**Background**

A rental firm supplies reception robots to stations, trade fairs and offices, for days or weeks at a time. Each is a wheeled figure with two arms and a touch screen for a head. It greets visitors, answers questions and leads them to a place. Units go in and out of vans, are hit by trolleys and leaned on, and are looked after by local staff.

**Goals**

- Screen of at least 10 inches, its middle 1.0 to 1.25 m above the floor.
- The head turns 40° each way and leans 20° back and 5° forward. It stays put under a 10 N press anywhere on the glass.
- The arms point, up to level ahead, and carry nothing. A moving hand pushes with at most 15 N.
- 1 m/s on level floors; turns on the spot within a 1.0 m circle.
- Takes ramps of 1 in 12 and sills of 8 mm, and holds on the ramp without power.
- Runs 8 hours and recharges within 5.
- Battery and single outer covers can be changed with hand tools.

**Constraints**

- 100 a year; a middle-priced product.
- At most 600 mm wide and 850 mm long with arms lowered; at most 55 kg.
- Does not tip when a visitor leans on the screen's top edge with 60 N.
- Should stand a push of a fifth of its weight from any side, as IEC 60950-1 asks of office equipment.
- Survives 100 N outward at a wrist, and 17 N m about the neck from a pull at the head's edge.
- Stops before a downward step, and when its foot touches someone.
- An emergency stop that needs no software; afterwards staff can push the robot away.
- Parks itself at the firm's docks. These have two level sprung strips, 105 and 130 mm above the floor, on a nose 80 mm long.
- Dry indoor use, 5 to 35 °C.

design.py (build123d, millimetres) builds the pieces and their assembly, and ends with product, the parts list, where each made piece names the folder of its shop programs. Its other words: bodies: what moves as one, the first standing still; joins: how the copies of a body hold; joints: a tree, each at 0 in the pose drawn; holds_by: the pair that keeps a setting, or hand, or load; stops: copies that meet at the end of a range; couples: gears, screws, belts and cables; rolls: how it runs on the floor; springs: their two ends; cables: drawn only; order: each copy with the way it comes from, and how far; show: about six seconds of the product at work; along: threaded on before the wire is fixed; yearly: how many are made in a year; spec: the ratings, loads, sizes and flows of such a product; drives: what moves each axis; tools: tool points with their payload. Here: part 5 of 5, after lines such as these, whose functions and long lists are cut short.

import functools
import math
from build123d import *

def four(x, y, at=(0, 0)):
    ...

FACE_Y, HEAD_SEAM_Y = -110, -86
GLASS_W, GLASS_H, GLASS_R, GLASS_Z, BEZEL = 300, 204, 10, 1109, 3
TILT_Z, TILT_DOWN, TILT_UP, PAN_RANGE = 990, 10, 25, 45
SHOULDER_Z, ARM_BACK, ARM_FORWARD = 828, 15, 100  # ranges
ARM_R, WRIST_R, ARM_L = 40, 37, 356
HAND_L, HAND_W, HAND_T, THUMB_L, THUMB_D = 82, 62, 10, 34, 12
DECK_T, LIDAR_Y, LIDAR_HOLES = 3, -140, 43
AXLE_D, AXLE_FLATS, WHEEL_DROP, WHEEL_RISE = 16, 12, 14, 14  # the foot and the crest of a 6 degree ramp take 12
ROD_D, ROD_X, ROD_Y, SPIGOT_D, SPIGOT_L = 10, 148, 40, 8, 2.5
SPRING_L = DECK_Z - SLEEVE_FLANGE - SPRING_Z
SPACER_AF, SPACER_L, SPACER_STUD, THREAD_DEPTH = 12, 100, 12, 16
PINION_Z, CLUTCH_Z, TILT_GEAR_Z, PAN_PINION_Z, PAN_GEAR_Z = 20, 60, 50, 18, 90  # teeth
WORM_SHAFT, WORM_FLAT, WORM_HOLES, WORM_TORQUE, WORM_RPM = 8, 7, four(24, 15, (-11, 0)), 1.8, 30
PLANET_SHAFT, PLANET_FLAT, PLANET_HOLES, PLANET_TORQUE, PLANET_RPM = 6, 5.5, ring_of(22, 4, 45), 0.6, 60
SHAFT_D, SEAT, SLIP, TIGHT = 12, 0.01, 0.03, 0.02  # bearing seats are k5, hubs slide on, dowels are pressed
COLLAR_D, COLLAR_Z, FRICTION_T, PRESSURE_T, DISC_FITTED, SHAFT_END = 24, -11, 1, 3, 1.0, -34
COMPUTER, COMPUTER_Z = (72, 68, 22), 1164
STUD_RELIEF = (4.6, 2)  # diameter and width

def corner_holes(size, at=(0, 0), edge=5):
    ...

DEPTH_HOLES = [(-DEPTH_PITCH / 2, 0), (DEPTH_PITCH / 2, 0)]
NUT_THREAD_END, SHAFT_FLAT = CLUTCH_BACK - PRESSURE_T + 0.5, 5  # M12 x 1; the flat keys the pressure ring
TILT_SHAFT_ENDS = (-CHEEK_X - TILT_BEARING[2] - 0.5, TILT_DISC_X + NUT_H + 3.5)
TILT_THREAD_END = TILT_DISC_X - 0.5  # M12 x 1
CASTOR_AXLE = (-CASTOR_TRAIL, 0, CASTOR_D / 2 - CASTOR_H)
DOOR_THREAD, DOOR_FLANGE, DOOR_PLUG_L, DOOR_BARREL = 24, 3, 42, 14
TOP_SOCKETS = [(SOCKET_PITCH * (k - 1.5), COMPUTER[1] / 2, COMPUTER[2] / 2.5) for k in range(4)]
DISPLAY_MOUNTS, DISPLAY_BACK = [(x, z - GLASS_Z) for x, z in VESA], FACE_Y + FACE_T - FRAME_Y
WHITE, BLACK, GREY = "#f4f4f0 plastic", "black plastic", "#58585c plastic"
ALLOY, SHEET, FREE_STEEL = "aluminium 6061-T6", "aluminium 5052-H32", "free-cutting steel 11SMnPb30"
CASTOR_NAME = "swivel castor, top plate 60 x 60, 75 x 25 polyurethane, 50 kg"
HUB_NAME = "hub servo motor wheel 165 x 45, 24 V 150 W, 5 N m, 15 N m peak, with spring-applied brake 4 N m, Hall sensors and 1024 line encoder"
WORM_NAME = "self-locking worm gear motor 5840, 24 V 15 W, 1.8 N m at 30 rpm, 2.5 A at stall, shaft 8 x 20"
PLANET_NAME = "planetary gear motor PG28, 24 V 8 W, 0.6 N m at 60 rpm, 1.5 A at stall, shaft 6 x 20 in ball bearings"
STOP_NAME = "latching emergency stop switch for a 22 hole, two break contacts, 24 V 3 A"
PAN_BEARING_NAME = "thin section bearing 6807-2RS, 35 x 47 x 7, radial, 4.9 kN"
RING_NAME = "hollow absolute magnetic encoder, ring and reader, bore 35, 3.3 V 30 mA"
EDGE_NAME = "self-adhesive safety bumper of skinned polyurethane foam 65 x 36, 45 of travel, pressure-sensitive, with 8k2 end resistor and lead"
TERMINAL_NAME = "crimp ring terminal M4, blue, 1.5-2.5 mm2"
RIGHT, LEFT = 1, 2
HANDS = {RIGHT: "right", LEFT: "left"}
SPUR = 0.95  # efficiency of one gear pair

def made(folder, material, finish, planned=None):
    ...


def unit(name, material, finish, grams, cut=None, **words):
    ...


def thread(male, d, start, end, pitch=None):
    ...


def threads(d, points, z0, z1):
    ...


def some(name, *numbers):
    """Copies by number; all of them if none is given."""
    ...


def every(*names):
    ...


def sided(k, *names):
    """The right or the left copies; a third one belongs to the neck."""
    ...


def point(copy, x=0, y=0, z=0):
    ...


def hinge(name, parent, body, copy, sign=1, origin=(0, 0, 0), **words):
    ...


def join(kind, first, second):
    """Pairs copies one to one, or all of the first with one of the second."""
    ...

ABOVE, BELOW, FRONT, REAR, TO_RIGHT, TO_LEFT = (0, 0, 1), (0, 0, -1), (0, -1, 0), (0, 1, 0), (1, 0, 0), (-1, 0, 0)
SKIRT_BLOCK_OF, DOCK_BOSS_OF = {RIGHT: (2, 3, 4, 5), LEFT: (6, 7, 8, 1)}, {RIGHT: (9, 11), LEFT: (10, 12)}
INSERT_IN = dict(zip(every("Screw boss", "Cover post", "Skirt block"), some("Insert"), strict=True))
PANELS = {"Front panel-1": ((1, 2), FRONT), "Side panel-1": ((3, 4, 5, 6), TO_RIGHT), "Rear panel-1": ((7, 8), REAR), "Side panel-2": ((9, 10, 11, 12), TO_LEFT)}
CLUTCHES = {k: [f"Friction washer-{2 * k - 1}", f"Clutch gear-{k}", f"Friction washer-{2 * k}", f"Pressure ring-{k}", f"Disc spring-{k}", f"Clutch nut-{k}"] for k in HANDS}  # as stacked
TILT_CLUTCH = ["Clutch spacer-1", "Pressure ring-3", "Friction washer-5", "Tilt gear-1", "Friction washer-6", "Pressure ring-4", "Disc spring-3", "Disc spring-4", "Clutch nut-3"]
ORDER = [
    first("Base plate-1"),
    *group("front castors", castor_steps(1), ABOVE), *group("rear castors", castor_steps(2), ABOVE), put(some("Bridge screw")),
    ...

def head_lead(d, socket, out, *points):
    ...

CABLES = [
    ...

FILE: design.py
    head_lead(2.5, TOP_SOCKETS[2], 14, point("Beacon board-1"), point("Beacon board-1", z=-25)),
]

product = {
    "name": "Reception robot",
    "yearly": 100,
    "pieces": {
        "Base plate": made("base_plate", "mild steel S235", "black paint"),
        "Castor bridge": made("castor_bridge", "mild steel S235", "black paint"),
        "Bridge screw": {"bought": "ISO7380 M6x10"},
        "Castor plate": unit(CASTOR_NAME, "mild steel", "zinc steel", 80),
        "Castor fork": unit(CASTOR_NAME, "mild steel", "zinc steel", 130),
        "Castor wheel": unit(CASTOR_NAME, "polyurethane", "grey rubber", 100),
        "Castor screw": {"bought": "ISO7380 M6x10"},
        "Guide rod": made("guide_rod", "stainless steel 303", "stainless steel"),
        "Base spacer": made("base_spacer", ALLOY, "aluminium"),
        "Base screw": {"bought": "ISO7380 M6x16"},
        "Rod washer": unit("heavy washer DIN 7349 M5, 15 x 2, zinc steel", "mild steel", "zinc steel", 2.4),
        "Rod screw": {"bought": "ISO7380 M5x16"},
        "Stop sleeve": made("stop_sleeve", "acetal (POM)", "white plastic"),
        "Spring sleeve": made("spring_sleeve", "acetal (POM)", "white plastic"),
        "Wheel spring": made("wheel_spring", "spring steel", "steel"),
        "Wheel carrier": made("wheel_carrier", ALLOY, "aluminium"),
        "Carrier bush": unit("flanged plain bush 10 x 12 x 15, flange 18, plastic", "plastic", "grey plastic", 1),
        "Axle cap": made("axle_cap", "steel C45", "zinc steel"),
        "Axle screw": {"bought": "ISO4762 M6x25"},
        "Hub motor stator": unit(HUB_NAME, "steel", "steel", 2000),
        "Hub motor wheel": unit(HUB_NAME, "aluminium, with a solid tyre", "black rubber", 1600),
        "Drawer runner": made("drawer_runner", "acetal (POM)", "white plastic"),
        "Runner screw": {"bought": "ISO10642 M4x10"},
        "Battery drawer": made("battery_drawer", "steel DC01", "zinc steel"),
        "Strap stud": {"bought": "STUD M4x10"},
        "Battery": unit("LiFePO4 battery pack 25.6 V 20 Ah, 30 A peak, with protection board, thermistor and CAN", "ABS", "#204080 plastic", 5400),
        "Battery strap": made("battery_strap", "steel DC01", "zinc steel"),
        "Battery pad": unit("self-adhesive EPDM foam strip 25 x 3", "foam", "black rubber", 2.5),
        "Strap nut": {"bought": "ISO10511 M4"},
        "Drawer washer": {"bought": "ISO7089 M5"},
        "Drawer screw": {"bought": "ISO7380 M5x8"},
        "Cliff bracket": made("cliff_bracket", SHEET, "aluminium"),
        "Cliff nut": {"bought": "CLINCH M3"},
        "Cliff sensor": unit("infrared time-of-flight cliff sensor module, 1 m, beam of 4 degrees, 100 Hz, switching output, 3.3 V 20 mA", "ABS", BLACK, 5),
        "Cliff sensor screw": {"bought": "ISO7380 M3x8"},
        "Cliff bracket screw": {"bought": "ISO7380 M3x8"},
        "Right skirt": made("right_skirt", "ABS", GREY),
        "Left skirt": made("left_skirt", "ABS", GREY),
        "Safety edge": unit(f"{EDGE_NAME}, 1100 long, with two corners", "foam", "black rubber", 240),
        "Skirt block": made("skirt_block", "PA12", "white plastic"),
        "Skirt screw": {"bought": "ISO7380 M4x12"},
        "Groove plate": made("groove_plate", "ABS", GREY),
        "Dock panel": made("dock_panel", "ABS", GREY),
        "Door safety edge": unit(f"{EDGE_NAME}, 200 long", "foam", "black rubber", 75),
        "Dock screw": {"bought": "ISO7380 M4x12"},
        "Charging contact": made("charging_contact", "brass C360", "nickel"),
        "Contact bush": made("contact_bush", "brass C360", "nickel"),
        "Contact washer": {"bought": "ISO7089 M4"},
        "Ring terminal": unit(TERMINAL_NAME, "copper", "nickel", 0.7),
        "Terminal sleeve": unit(TERMINAL_NAME, "PA6", "blue plastic", 0.1),
        "Contact screw": {"bought": "ISO7380 M4x10"},
        "Main switch": unit("snap-in main switch, round rocker for a 20 hole, 10 A 30 V DC", "PA6", BLACK, 6),
        "Charging socket": unit("charging socket, 16 mm panel type, 2 pins, 125 V, 7 A", "zinc", "nickel", 12, [thread(True, 16, (0, 0, 0), (0, 0, -9), 1)]),
        "Socket nut": unit("thin panel nut M16x1, hexagon 19, 2.5 thick, brass", "brass", "nickel", 2.4, [thread(False, 16, (0, 0, 0), (0, 0, 2.5), 1)]),
        "Dock beam receiver": unit("infrared docking receiver module 3.3 V 5 mA", "ABS", BLACK, 3),
        "Door socket": unit("circular panel socket, 9 poles, 15 A, M22 barrel", "PA6", BLACK, 16,
                            [thread(True, 22, (0, 0, 0), (0, 0, DOOR_BARREL), 1.5), thread(True, DOOR_THREAD, (0, 0, -DOOR_FLANGE), (0, 0, -DOOR_FLANGE - 10), 1.5)]),
        "Door plug": unit("circular cable plug, keyed, 9 poles, 15 A, with screw ring and cable clamp", "PA6", BLACK, 24, [thread(False, DOOR_THREAD, (0, 0, 0), (0, 0, -9), 1.5)]),
        "Lidar deck": made("lidar_deck", SHEET, "black paint"),
        "Lidar": unit("2D lidar 360 degrees, 30 m, 5 V 2 W, sealed housing", "PC", BLACK, 190, threads(3, four(LIDAR_HOLES / 2, LIDAR_HOLES / 2), 0, 7)),
        "Lidar screw": {"bought": "ISO7380 M3x8"},
        "Gap liner": made("gap_liner", "ABS", BLACK),
        "Grommet": unit("open cable grommet for a 25 hole in 3 sheet", "rubber NBR", "black rubber", 1.6),
        "Deck spacer": made("deck_spacer", ALLOY, "aluminium", [thread(True, 6, (0, 0, -STUD_RELIEF[1]), (0, 0, -SPACER_STUD))]),
        "Deck screw": {"bought": "ISO7380 M6x16"},
        "Spacer nut": {"bought": "ISO7040 M6"},
        "Torso deck": made("torso_deck", SHEET, "black paint"),
        "Post": made("post", "aluminium 6063-T6", "aluminium"),
        "Post screw": {"bought": "ISO7380 M5x16"},
        "Wheel driver": unit("two-channel hub motor servo driver 24 V, 15 A each, 30 A peak, CAN, quick-stop input", "aluminium", "black paint", 430),
        "Driver nut": {"bought": "CLINCH M4"},
        "Driver screw": {"bought": "ISO7380 M4x10"},
        "Electronics tray": made("electronics_tray", SHEET, "aluminium"),
        "Slot nut": unit("sliding nut M5 with sprung ball for 20 x 20 profile, slot 6", "mild steel", "zinc steel", 3.5, threads(5, [(0, 0)], 1.2, -3.6)),
        "Tray washer": {"bought": "ISO7089 M5"},
        "Tray screw": {"bought": "ISO7380 M5x8"},
        "Cable tie": unit("cable tie 3.6 x 140, nylon, 180 N", "PA6", BLACK, 0.6, flexible=True),
        "Standoff": {"bought": "STANDOFF M3x10"},
        "Power board": made("power_board", "FR4", "green plastic"),
        "Axis board": made("axis_board", "FR4", "green plastic"),
        "Board screw": {"bought": "ISO7380 M3x6"},
        "Navigation computer": unit("fanless navigation computer with inertial sensor, 12 V 15 W", "aluminium", "black paint", 520),
        "Router": unit("wireless and cellular router 12 V 5 W", "aluminium", "black paint", 150),
        "Amplifier": unit("audio amplifier module 12 V 10 W", "aluminium", "black paint", 45),
        "Unit nut": {"bought": "CLINCH M3"},
        "Unit screw": {"bought": "ISO7380 M3x6"},
        "Shoulder plate": made("shoulder_plate", SHEET, "aluminium"),
        "Camera bracket": made("camera_bracket", SHEET, "aluminium"),
        "Camera bracket screw": {"bought": "ISO7380 M4x6"},
        "Floor camera bracket": made("floor_camera_bracket", SHEET, "aluminium"),
        "Floor camera nut": {"bought": "CLINCH M4"},
        "Floor camera screw": {"bought": "ISO7380 M4x8"},
        "Depth camera": unit("stereo depth camera 90 x 25 x 25, USB 5 V 3 W", "aluminium", "black paint", 72, threads(3, DEPTH_HOLES, 0, 6)),
        "Depth camera screw": {"bought": "ISO7380 M3x6"},
        "Front panel": made("front_panel", "ABS", WHITE),
        "Rear panel": made("rear_panel", "ABS", WHITE),
        "Side panel": made("side_panel", "ABS", WHITE),
        "Side rib": made("side_rib", "ABS", WHITE),
        "Peg block": made("peg_block", "PA12", "white plastic"),
        "Top block": made("top_block", "PA12", "white plastic"),
        "Panel screw": {"bought": "ISO7380 M4x8"},
        "Hem inlay": made("hem_inlay", "ABS", GREY),
        "Sonar": unit("ultrasonic range sensor 5 V 10 mA, M22 barrel", "ABS", BLACK, 12, [thread(True, 22, (0, 0, 0), (0, 0, -10), 1.5)]),
        "Stop button": unit(STOP_NAME, "PA6", "yellow plastic", 45, [thread(True, 22, (0, 0, 0), (0, 0, -13), 1.5)]),
        "Stop button head": unit(STOP_NAME, "PA6", "red plastic", 15),
        "Release button": unit("flush push button for a 22 hole, one make contact, 24 V 3 A", "PA6", "blue plastic", 35, [thread(True, 22, (0, 0, 0), (0, 0, -13), 1.5)]),
        "Panel nut": unit("thin panel nut M22x1.5, hexagon 27, 3 thick, brass", "brass", "nickel", 7, [thread(False, 22, (0, 0, 0), (0, 0, 3), 1.5)]),
        "Screw boss": made("screw_boss", "PA12", "white plastic"),
        "Insert": {"bought": "INSERT M4x8"},
        "Hatch": made("hatch", "ABS", WHITE),
        "Hatch screw": {"bought": "ISO7380 M4x12"},
        "Fan": unit("brushless case fan 6015, 12 V 1.6 W", "PBT", BLACK, 41),
        "Fan screw": {"bought": "ISO7380 M4x25"},
        "Fan nut": {"bought": "ISO10511 M4"},
        "Front belt": made("front_belt", "ABS", "#38383c plastic"),
        "Side belt": made("side_belt", "ABS", "#38383c plastic"),
        "Rear belt": made("rear_belt", "ABS", "#38383c plastic"),
        "Buckle": made("buckle", "resin", "#f4f4f0 paint"),
        "Chest sash": made("chest_sash", "ABS", BLACK),
        "Shoulder sash": made("shoulder_sash", "PA12", "black paint"),
        "Rear sash": made("rear_sash", "PA12", "black paint"),
        "Shoulder cover": made("shoulder_cover", "ABS", WHITE),
        "Chest window": made("chest_window", "acrylic", BLACK),
        "Cover post": made("cover_post", "PA12", "white plastic"),
        "Ball stud": unit("ball stud 7.5 for covers, shank M4 x 7", "mild steel", "zinc steel", 5.5, [thread(True, 4, (0, 0, 0), (0, 0, -7))]),
        "Stud grommet": unit("rubber grommet for a 7.5 ball stud, for a 12 hole in 5 plate", "rubber NBR", "black rubber", 1.2),
        "Shoulder pad": made("shoulder_pad", "resin", "black paint"),
        "Shoulder bracket": made("shoulder_bracket", SHEET, "aluminium"),
        "Bracket screw": {"bought": "ISO7380 M5x10"},
        "Shoulder housing": made("shoulder_housing", ALLOY, "aluminium"),
        "Housing screw": {"bought": "ISO7380 M3x10"},
        "Shoulder bearing outer": {"bought": "BEARING 6001"},
        "Shoulder bearing inner": {"bought": "BEARING 6001"},
        "Shoulder spacer": made("shoulder_spacer", ALLOY, "aluminium"),
        "Shoulder inner spacer": made("shoulder_inner_spacer", ALLOY, "aluminium"),
        "Housing circlip": unit("bore circlip DIN 472 28 x 1.2, groove 29.4 x 1.3", "spring steel", "blackened steel", 2, flexible=True),
        "Shaft circlip": unit("shaft circlip DIN 471 12 x 1, groove 11.5 x 1.1", "spring steel", "blackened steel", 0.6, flexible=True),
        "Shoulder shaft": made("shoulder_shaft", "alloy steel 42CrMo4", "steel", [thread(True, SHAFT_D, (0, 0, NUT_THREAD_END), (0, 0, SHAFT_END), 1)]),
        "Magnet mount": made("magnet_mount", "brass C360", "brass"),
        "Friction washer": unit("clutch friction lining 24 x 12.2 x 1", "phenolic laminate", "brown plastic", 0.6),
        "Clutch gear": made("clutch_gear", "brass C360", "brass"),
        "Pressure ring": made("pressure_ring", "stainless steel 304", "stainless steel"),
        "Disc spring": unit("disc spring DIN 2093 C, 25 x 12.2 x 0.7, 600 N", "spring steel", "blackened steel", 2, flexible=True),
        "Clutch nut": {"bought": "ISO4035 M12x1"},
        "Encoder magnet": {"bought": "MAGNET 6x3"},
        "Sensor bracket": made("sensor_bracket", SHEET, "aluminium"),
        "Sensor bracket screw": {"bought": "ISO7380 M3x6"},
        "Angle encoder": unit("absolute magnetic angle encoder module 14 bit, 3.3 V 20 mA", "PBT", BLACK, 8),
        "Encoder screw": {"bought": "ISO7380 M3x8"},
        "Encoder nut": {"bought": "CLINCH M3"},
        "Worm motor": unit(WORM_NAME, "zinc", "steel", 390, threads(4, WORM_HOLES, 0, -6)),
        "Worm motor shaft": unit(WORM_NAME, "steel", "steel", 19),
        "Shoulder motor screw": {"bought": "ISO7380 M4x10"},
        "Pinion": made("pinion", FREE_STEEL, "steel"),
        "Set screw": {"bought": "ISO4026 M4x5"},
        "Key": unit("parallel key DIN6885 A 4 x 4 x 16, steel C45", "steel C45", "steel", 1.9),
        "Arm hub": made("arm_hub", FREE_STEEL, "blackened steel"),
        "Hub core": made("hub_core", FREE_STEEL, "steel"),
        "Arm plate": made("arm_plate", ALLOY, "black paint"),
        "Hub screw": {"bought": "ISO7380 M4x8"},
        "Arm screw": {"bought": "ISO7380 M5x35"},
        "Arm shell": made("arm_shell", "ABS", BLACK),
        "Hole plug": unit("snap-in blanking plug for a 12 hole, nylon", "PA6", BLACK, 0.6, flexible=True),
        "Right hand": made("right_hand", "resin", "black paint"),
        "Left hand": made("left_hand", "resin", "black paint"),
        "Neck plate": made("neck_plate", SHEET, "aluminium"),
        "Pan housing": made("pan_housing", ALLOY, "aluminium"),
        "Pan bearing outer": unit(PAN_BEARING_NAME, "bearing steel", "steel", 18),
        "Pan bearing inner": unit(PAN_BEARING_NAME, "bearing steel", "steel", 11),
        "Pan spacer": made("pan_spacer", ALLOY, "aluminium"),
        "Pan inner spacer": made("pan_inner_spacer", ALLOY, "aluminium"),
        "Bearing keeper": made("bearing_keeper", SHEET, "aluminium"),
        "Keeper screw": {"bought": "ISO7380 M4x12"},
        "Neck sleeve": made("neck_sleeve", ALLOY, "aluminium"),
        "Circlip ring": made("circlip_ring", ALLOY, "aluminium"),
        "Sleeve circlip": unit("shaft circlip DIN 471 35 x 1.5, groove 33 x 1.6", "spring steel", "blackened steel", 4.5, flexible=True),
        "Pan gear": made("pan_gear", "acetal (POM)", "white plastic"),
        "Pan gear screw": {"bought": "ISO10642 M4x14"},
        "Pan encoder ring": unit(RING_NAME, "steel", "steel", 20),
        "Pan encoder reader": unit(RING_NAME, "FR4", "green plastic", 18),
        "Reader screw": {"bought": "ISO4762 M3x20"},
        "Pan motor": unit(PLANET_NAME, "steel", "steel", 171, threads(3, PLANET_HOLES, 0, -5)),
        "Pan motor shaft": unit(PLANET_NAME, "steel", "steel", 5),
        "Pan motor screw": {"bought": "ISO7380 M3x6"},
        "Pan pinion": made("pan_pinion", FREE_STEEL, "steel"),
        "Pan buffer": unit("rubber sleeve 11.5 x 16 x 14", "rubber NBR", "black rubber", 1.5),
        "Turntable": made("turntable", SHEET, "aluminium"),
        "Stop post": made("stop_post", FREE_STEEL, "steel"),
        "Stop post screw": {"bought": "ISO7380 M5x12"},
        "Turntable screw": {"bought": "ISO7380 M5x10"},
        "Motor cheek": made("motor_cheek", ALLOY, "aluminium"),
        "Sensor cheek": made("sensor_cheek", ALLOY, "aluminium"),
        "Cheek screw": {"bought": "ISO7380 M4x12"},
        "Tilt bearing outer": {"bought": "BEARING 6901"},
        "Tilt bearing inner": {"bought": "BEARING 6901"},
        "Tilt motor screw": {"bought": "ISO7380 M4x12"},
        "Tilt encoder screw": {"bought": "ISO7380 M3x8"},
        "Tilt shaft": made("tilt_shaft", "stainless steel 303", "stainless steel", [thread(True, SHAFT_D, (0, 0, TILT_THREAD_END), (0, 0, TILT_SHAFT_ENDS[1]), 1)]),
        "Tilt gear": made("tilt_gear", "brass C360", "brass"),
        "Clutch spacer": made("clutch_spacer", FREE_STEEL, "steel"),
        "Tilt stop pin": unit("hardened dowel pin ISO 8734 6 m6 x 45", "bearing steel", "steel", 10),
        "Tilt stop screw": {"bought": "ISO7380 M5x16"},
        "Neck cover": made("neck_cover", "resin", "#f4f4f0 paint"),
        "Neck cover screw": {"bought": "ISO7380 M4x8"},
        "Head post": made("head_post", ALLOY, "aluminium"),
        "Head post screw": {"bought": "ISO4762 M5x25"},
        "Head frame": made("head_frame", SHEET, "aluminium"),
        "Clinch nut": {"bought": "CLINCH M5"},
        "Head screw": {"bought": "ISO7380 M5x20"},
        "Head computer": unit("interaction computer module, Android, 12 V 12 W", "aluminium", "black paint", 140, threads(3, corner_holes(COMPUTER, edge=8), 0, 6)),
        "Computer screw": {"bought": "ISO7380 M3x6"},
        "Head pillar": made("head_pillar", ALLOY, "aluminium"),
        "Pillar screw": {"bought": "ISO7380 M4x10"},
        "Head rim": made("head_rim", "ABS", WHITE),
        "Chin plate": made("chin_plate", "resin", "#f4f4f0 paint"),
        "Frame screw": {"bought": "ISO7380 M4x8"},
        "Display": unit("12.1 inch touch display with cover glass, 12 V 8 W", "aluminium", "#0c0e16 paint", 750, threads(4, DISPLAY_MOUNTS, DISPLAY_BACK, DISPLAY_BACK + 8)),
        "Screen bezel": made("screen_bezel", "acrylic", WHITE),
        "Face panel": made("face_panel", "acrylic", "#1010a0 plastic"),
        "Camera holder": made("camera_holder", "PA12", BLACK),
        "Face camera": unit("camera module 8 MP, USB 5 V 1 W", "FR4", BLACK, 8),
        "Camera screw": {"bought": "TAPPING 2.2x6.5"},
        "Head shell": made("head_shell", "ABS", WHITE),
        "Ear": made("ear", "resin", "#f4f4f0 paint"),
        "Speaker seat": made("speaker_seat", "PA12", "white plastic"),
        "Speaker": unit("full-range loudspeaker 52 x 52 x 32, 8 ohm, 5 W, with lead and plug", "steel", "black paint", 106),
        "Speaker screw": {"bought": "TAPPING 2.9x9.5"},
        "Microphone array": unit("linear four-microphone array, USB 5 V 0.5 W", "FR4", BLACK, 12),
        "Beacon lens": made("beacon_lens", "resin", "#e02020 plastic"),
        "Beacon board": made("beacon_board", "FR4", "green plastic"),
    },
    "bodies": {
        "base": ["Base plate-1"],
        **{f"{HANDS[k]} carrier": sided(k, "Wheel carrier", "Carrier bush", "Axle cap", "Axle screw", "Hub motor stator") for k in HANDS},
        **{f"{HANDS[k]} wheel": sided(k, "Hub motor wheel") for k in HANDS},
        **{f"castor {part} {n}": some(f"Castor {part}", n) for part in ("fork", "wheel") for n in range(1, 5)},
        **{f"{HANDS[k]} arm": [f"{HANDS[k].title()} hand-1", *CLUTCHES[k], *sided(  # a clutch's gear turns with its shaft only up to the slip torque
            k, "Shoulder shaft", "Shoulder bearing inner", "Shoulder inner spacer", "Shaft circlip", "Magnet mount", "Encoder magnet",
            "Key", "Arm hub", "Hub core", "Arm plate", "Hub screw", "Arm screw", "Arm shell", "Hole plug")] for k in HANDS},
        **{f"{name} pinion": [f"{part}-{n}" for part in ("Worm motor shaft", "Pinion", "Set screw")] for n, name in (HANDS | {3: "tilt"}).items()},
        "pan pinion": ["Pan motor shaft-1", "Pan pinion-1", "Set screw-4"],
        "neck": ["Worm motor-3", "Angle encoder-3", *some("Stop post", 3, 4, 5), "Stop post screw-3", *every(
            "Neck sleeve", "Pan bearing inner", "Pan inner spacer", "Circlip ring", "Sleeve circlip", "Pan gear", "Pan gear screw", "Pan encoder ring", "Turntable", "Pan buffer", "Turntable screw",
            "Motor cheek", "Sensor cheek", "Cheek screw", "Tilt bearing outer", "Tilt motor screw", "Tilt encoder screw", "Tilt stop screw", "Neck cover", "Neck cover screw")],
        "head": ["Encoder magnet-3", *TILT_CLUTCH, *some("Screw boss", 5, 6, 7, 8), *some("Insert", 5, 6, 7, 8), *every(
            "Tilt shaft", "Tilt bearing inner", "Tilt stop pin", "Head post", "Head post screw", "Head frame", "Clinch nut", "Head screw", "Head computer", "Computer screw", "Head pillar", "Pillar screw",
            "Head rim", "Chin plate", "Frame screw", "Display", "Screen bezel", "Face panel", "Camera holder", "Face camera", "Camera screw", "Head shell", "Ear",
            "Speaker seat", "Speaker", "Speaker screw", "Microphone array", "Beacon lens", "Beacon board")],
    },
    "joins": [
        *[pair for k in HANDS for pair in (
            *join("press", sided(k, "Carrier bush"), some("Wheel carrier", k)),
            *join("glue", some("Skirt block", *SKIRT_BLOCK_OF[k]) + some("Screw boss", *DOCK_BOSS_OF[k]) + some("Safety edge", k), [f"{HANDS[k].title()} skirt-1"]),
            *join("glue", sided(k, "Side rib"), some("Side panel", k)),
            *join("press", sided(k, "Encoder nut"), some("Sensor bracket", k)),  # clinch nuts, studs and standoffs lock in the sheet that flows round them
            *join("press", sided(k, "Shoulder bearing inner"), some("Shoulder shaft", k)),
            *join("glue", [f"Arm shell-{k}", f"{HANDS[k].title()} hand-1"], some("Arm plate", k)),
            *join("glue", some("Side belt", k), some("Side panel", k)))],  # transfer tape
        *[pair for panel, (numbers, _) in PANELS.items() for pair in join("glue", some("Peg block", *numbers) + some("Top block", *numbers), [panel])],
        *join("glue", some("Skirt block", 9), some("Groove plate")),
        *join("press", some("Strap stud"), some("Battery drawer")),
        *join("glue", some("Battery pad"), some("Battery strap")),
        *join("press", some("Cliff nut"), [bracket for bracket in some("Cliff bracket") for _ in range(4)]),
        *join("glue", some("Door safety edge"), some("Dock panel")),
        *join("snap", some("Main switch"), some("Dock panel")),
        *join("glue", some("Dock beam receiver"), some("Dock panel")),  # tape, so that it can be changed
        *join("glue", some("Gap liner"), some("Lidar deck")),
        *join("snap", some("Grommet"), 3 * some("Lidar deck") + 4 * some("Torso deck")),
        *join("press", every("Driver nut", "Floor camera nut"), some("Torso deck")),
        *join("press", every("Standoff", "Unit nut"), some("Electronics tray")),
        *join("glue", every("Hem inlay", "Chest sash", "Buckle", "Front belt"), some("Front panel")),  # trim, here and on the shoulders, lies on transfer tape
        *join("glue", some("Screw boss", 1, 2, 3, 4) + some("Rear belt"), some("Rear panel")),
        *[[insert, seat, "press"] for seat, insert in INSERT_IN.items()],  # knurled, and melted in with a hot tip
        *join("glue", every("Cover post", "Chest window", "Shoulder sash", "Rear sash", "Shoulder pad"), some("Shoulder cover")),
        *join("snap", some("Stud grommet"), some("Neck plate")),
        *join("snap", some("Ball stud"), some("Stud grommet")),
        *join("glue", some("Magnet mount"), some("Shoulder shaft")),
        *join("glue", some("Encoder magnet"), every("Magnet mount", "Tilt shaft")),
        *join("press", some("Hub core"), some("Arm hub")),
        *join("snap", some("Hole plug"), some("Arm shell")),
        *join("press", some("Pan bearing inner"), some("Neck sleeve")),
        *join("glue", some("Pan encoder ring"), some("Neck sleeve")),
        *join("press", some("Pan buffer"), some("Stop post", 3)),  # rubber, stretched on
        *join("press", some("Tilt bearing outer"), every("Motor cheek", "Sensor cheek")),

        *join("press", some("Tilt bearing inner"), some("Tilt shaft")),
        *join("press", some("Tilt stop pin"), some("Tilt shaft")),
        *join("press", some("Clinch nut"), some("Head frame")),
        *join("glue", some("Screw boss", 5, 6, 7, 8) + every("Screen bezel", "Face panel", "Camera holder", "Chin plate"), some("Head rim")),
        *join("glue", every("Ear", "Speaker seat"), some("Head shell")),
        *join("glue", every("Microphone array", "Beacon lens"), some("Head shell")),  # these and the beacon's board are taped, so that they can be changed
        *join("glue", some("Beacon board"), some("Beacon lens")),
    ],
    "joints": [
        *[joint for k, sign in ((RIGHT, 1), (LEFT, -1)) for joint in (
            {"name": f"{HANDS[k]} suspension", "type": "slide", "on": "base", "moves": f"{HANDS[k]} carrier", "at": point(f"Wheel carrier-{k}", y=ROD_Y), "axis": ABOVE, "range": [-WHEEL_DROP, WHEEL_RISE], "holds_by": "load"},
            hinge(f"{HANDS[k]} wheel", f"{HANDS[k]} carrier", f"{HANDS[k]} wheel", f"Hub motor wheel-{k}", sign),
            hinge(f"{HANDS[k]} shoulder", "base", f"{HANDS[k]} arm", f"Shoulder shaft-{k}", -sign, range=[-ARM_BACK, ARM_FORWARD]),
            hinge(f"{HANDS[k]} shoulder motor", "base", f"{HANDS[k]} pinion", f"Pinion-{k}", sign))],
        *[joint for n in range(1, 5) for joint in (
            hinge(f"castor swivel {n}", "base", f"castor fork {n}", f"Castor fork-{n}"),
            hinge(f"castor roll {n}", f"castor fork {n}", f"castor wheel {n}", f"Castor wheel-{n}", origin=CASTOR_AXLE, axis=TO_RIGHT))],
        hinge("pan", "base", "neck", "Neck sleeve-1", range=[-PAN_RANGE, PAN_RANGE]),
        hinge("pan motor", "base", "pan pinion", "Pan pinion-1", -1),
        hinge("tilt", "neck", "head", "Tilt shaft-1", -1, range=[-TILT_DOWN, TILT_UP]),
        hinge("tilt motor", "neck", "tilt pinion", "Pinion-3", -1),
    ],
    "stops": [{"joint": f"{HANDS[k]} suspension", "at": end, "between": [sided(k, "Carrier bush")[n], sided(k, sleeve)[0]]}
              for k in HANDS for end, n, sleeve in ((-WHEEL_DROP, 0, "Stop sleeve"), (WHEEL_RISE, 2, "Spring sleeve"))],
    "couples": [
        *[{"follows": f"{HANDS[k]} shoulder motor", "drive": f"{HANDS[k]} shoulder", "ratio": -CLUTCH_Z / PINION_Z, "between": sided(k, "Pinion", "Clutch gear")} for k in HANDS],
        {"follows": "pan motor", "drive": "pan", "ratio": -PAN_GEAR_Z / PAN_PINION_Z, "between": ["Pan pinion-1", "Pan gear-1"]},
        {"follows": "tilt motor", "drive": "tilt", "ratio": -TILT_GEAR_Z / PINION_Z, "between": ["Pinion-3", "Tilt gear-1"]},
    ],
    "springs": [{"copy": copy, "from": [f"{HANDS[k]} carrier", point(copy)], "to": ["base", point(copy, z=SPRING_L)]} for k in HANDS for copy in sided(k, "Wheel spring")],
    "drives": [
        *[{"joint": f"{HANDS[k]} wheel", "by": sided(k, "Hub motor stator", "Hub motor wheel"), "rated": 5, "peak": 15, "speed": 840, "brake": True} for k in HANDS],
        *[{"joint": f"{HANDS[k]} shoulder", "by": sided(k, "Worm motor", "Worm motor shaft"), "rated": 3, "peak": 3, "speed": 6 * WORM_RPM * PINION_Z / CLUTCH_Z} for k in HANDS],  # the clutch slips at 3 N m
        {"joint": "pan", "by": ["Pan motor-1", "Pan motor shaft-1"], "rated": SPUR * PLANET_TORQUE * PAN_GEAR_Z / PAN_PINION_Z, "peak": 5, "speed": 6 * PLANET_RPM * PAN_PINION_Z / PAN_GEAR_Z},
        {"joint": "tilt", "by": ["Worm motor-3", "Worm motor shaft-3"], "rated": SPUR * WORM_TORQUE * TILT_GEAR_Z / PINION_Z, "peak": 7, "speed": 6 * WORM_RPM * PINION_Z / TILT_GEAR_Z},  # its clutch slips at 7 N m
    ],
    "tools": [{"on": f"{HANDS[k].title()} hand-1", "at": point(f"Arm plate-{k}", y=-ARM_L - WRIST_R - HAND_L), "payload_kg": 0} for k in HANDS],  # the hands only point
    "rolls": {"along": FRONT, "wheels": [*[[f"{HANDS[k]} wheel", f"Hub motor wheel-{k}"] for k in HANDS], *[[f"castor roll {n}", f"Castor wheel-{n}"] for n in range(1, 5)]]},
    "cables": CABLES,
    "order": ORDER,
    "show": [
        {"move": {"roll": 400}, "seconds": 1.2},
        {"light": True, "move": {"pan": -35, "tilt": 20, "left shoulder": 70}, "seconds": 1.3},
        {"move": {"pan": 40, "tilt": 5, "left shoulder": 0, "right shoulder": 90}, "seconds": 1.6},
        {"move": {"pan": 0, "tilt": -TILT_DOWN, "right shoulder": 0}, "seconds": 1.5},
        {"move": {"tilt": 0}, "seconds": 0.4},
    ],
    "spec": {
        "grams": 43000,
        "volts": 25.6,
        "run_hours": 8,
        "loads": [
            {"on": "Head rim-1", "newtons": 60, "way": REAR, "at": [0, FACE_Y, GLASS_Z + GLASS_H / 2]},  # a visitor who leans on the screen
            {"on": "Arm plate-1", "newtons": 100, "way": TO_RIGHT, "at": point("Arm plate-1", y=-ARM_L)},  # a pull at the wrist
            {"joint": "pan", "newton_metres": 17}],  # 100 N at the head's edge; the motor gives way at 5 N m, and the stop takes the rest
    },
}
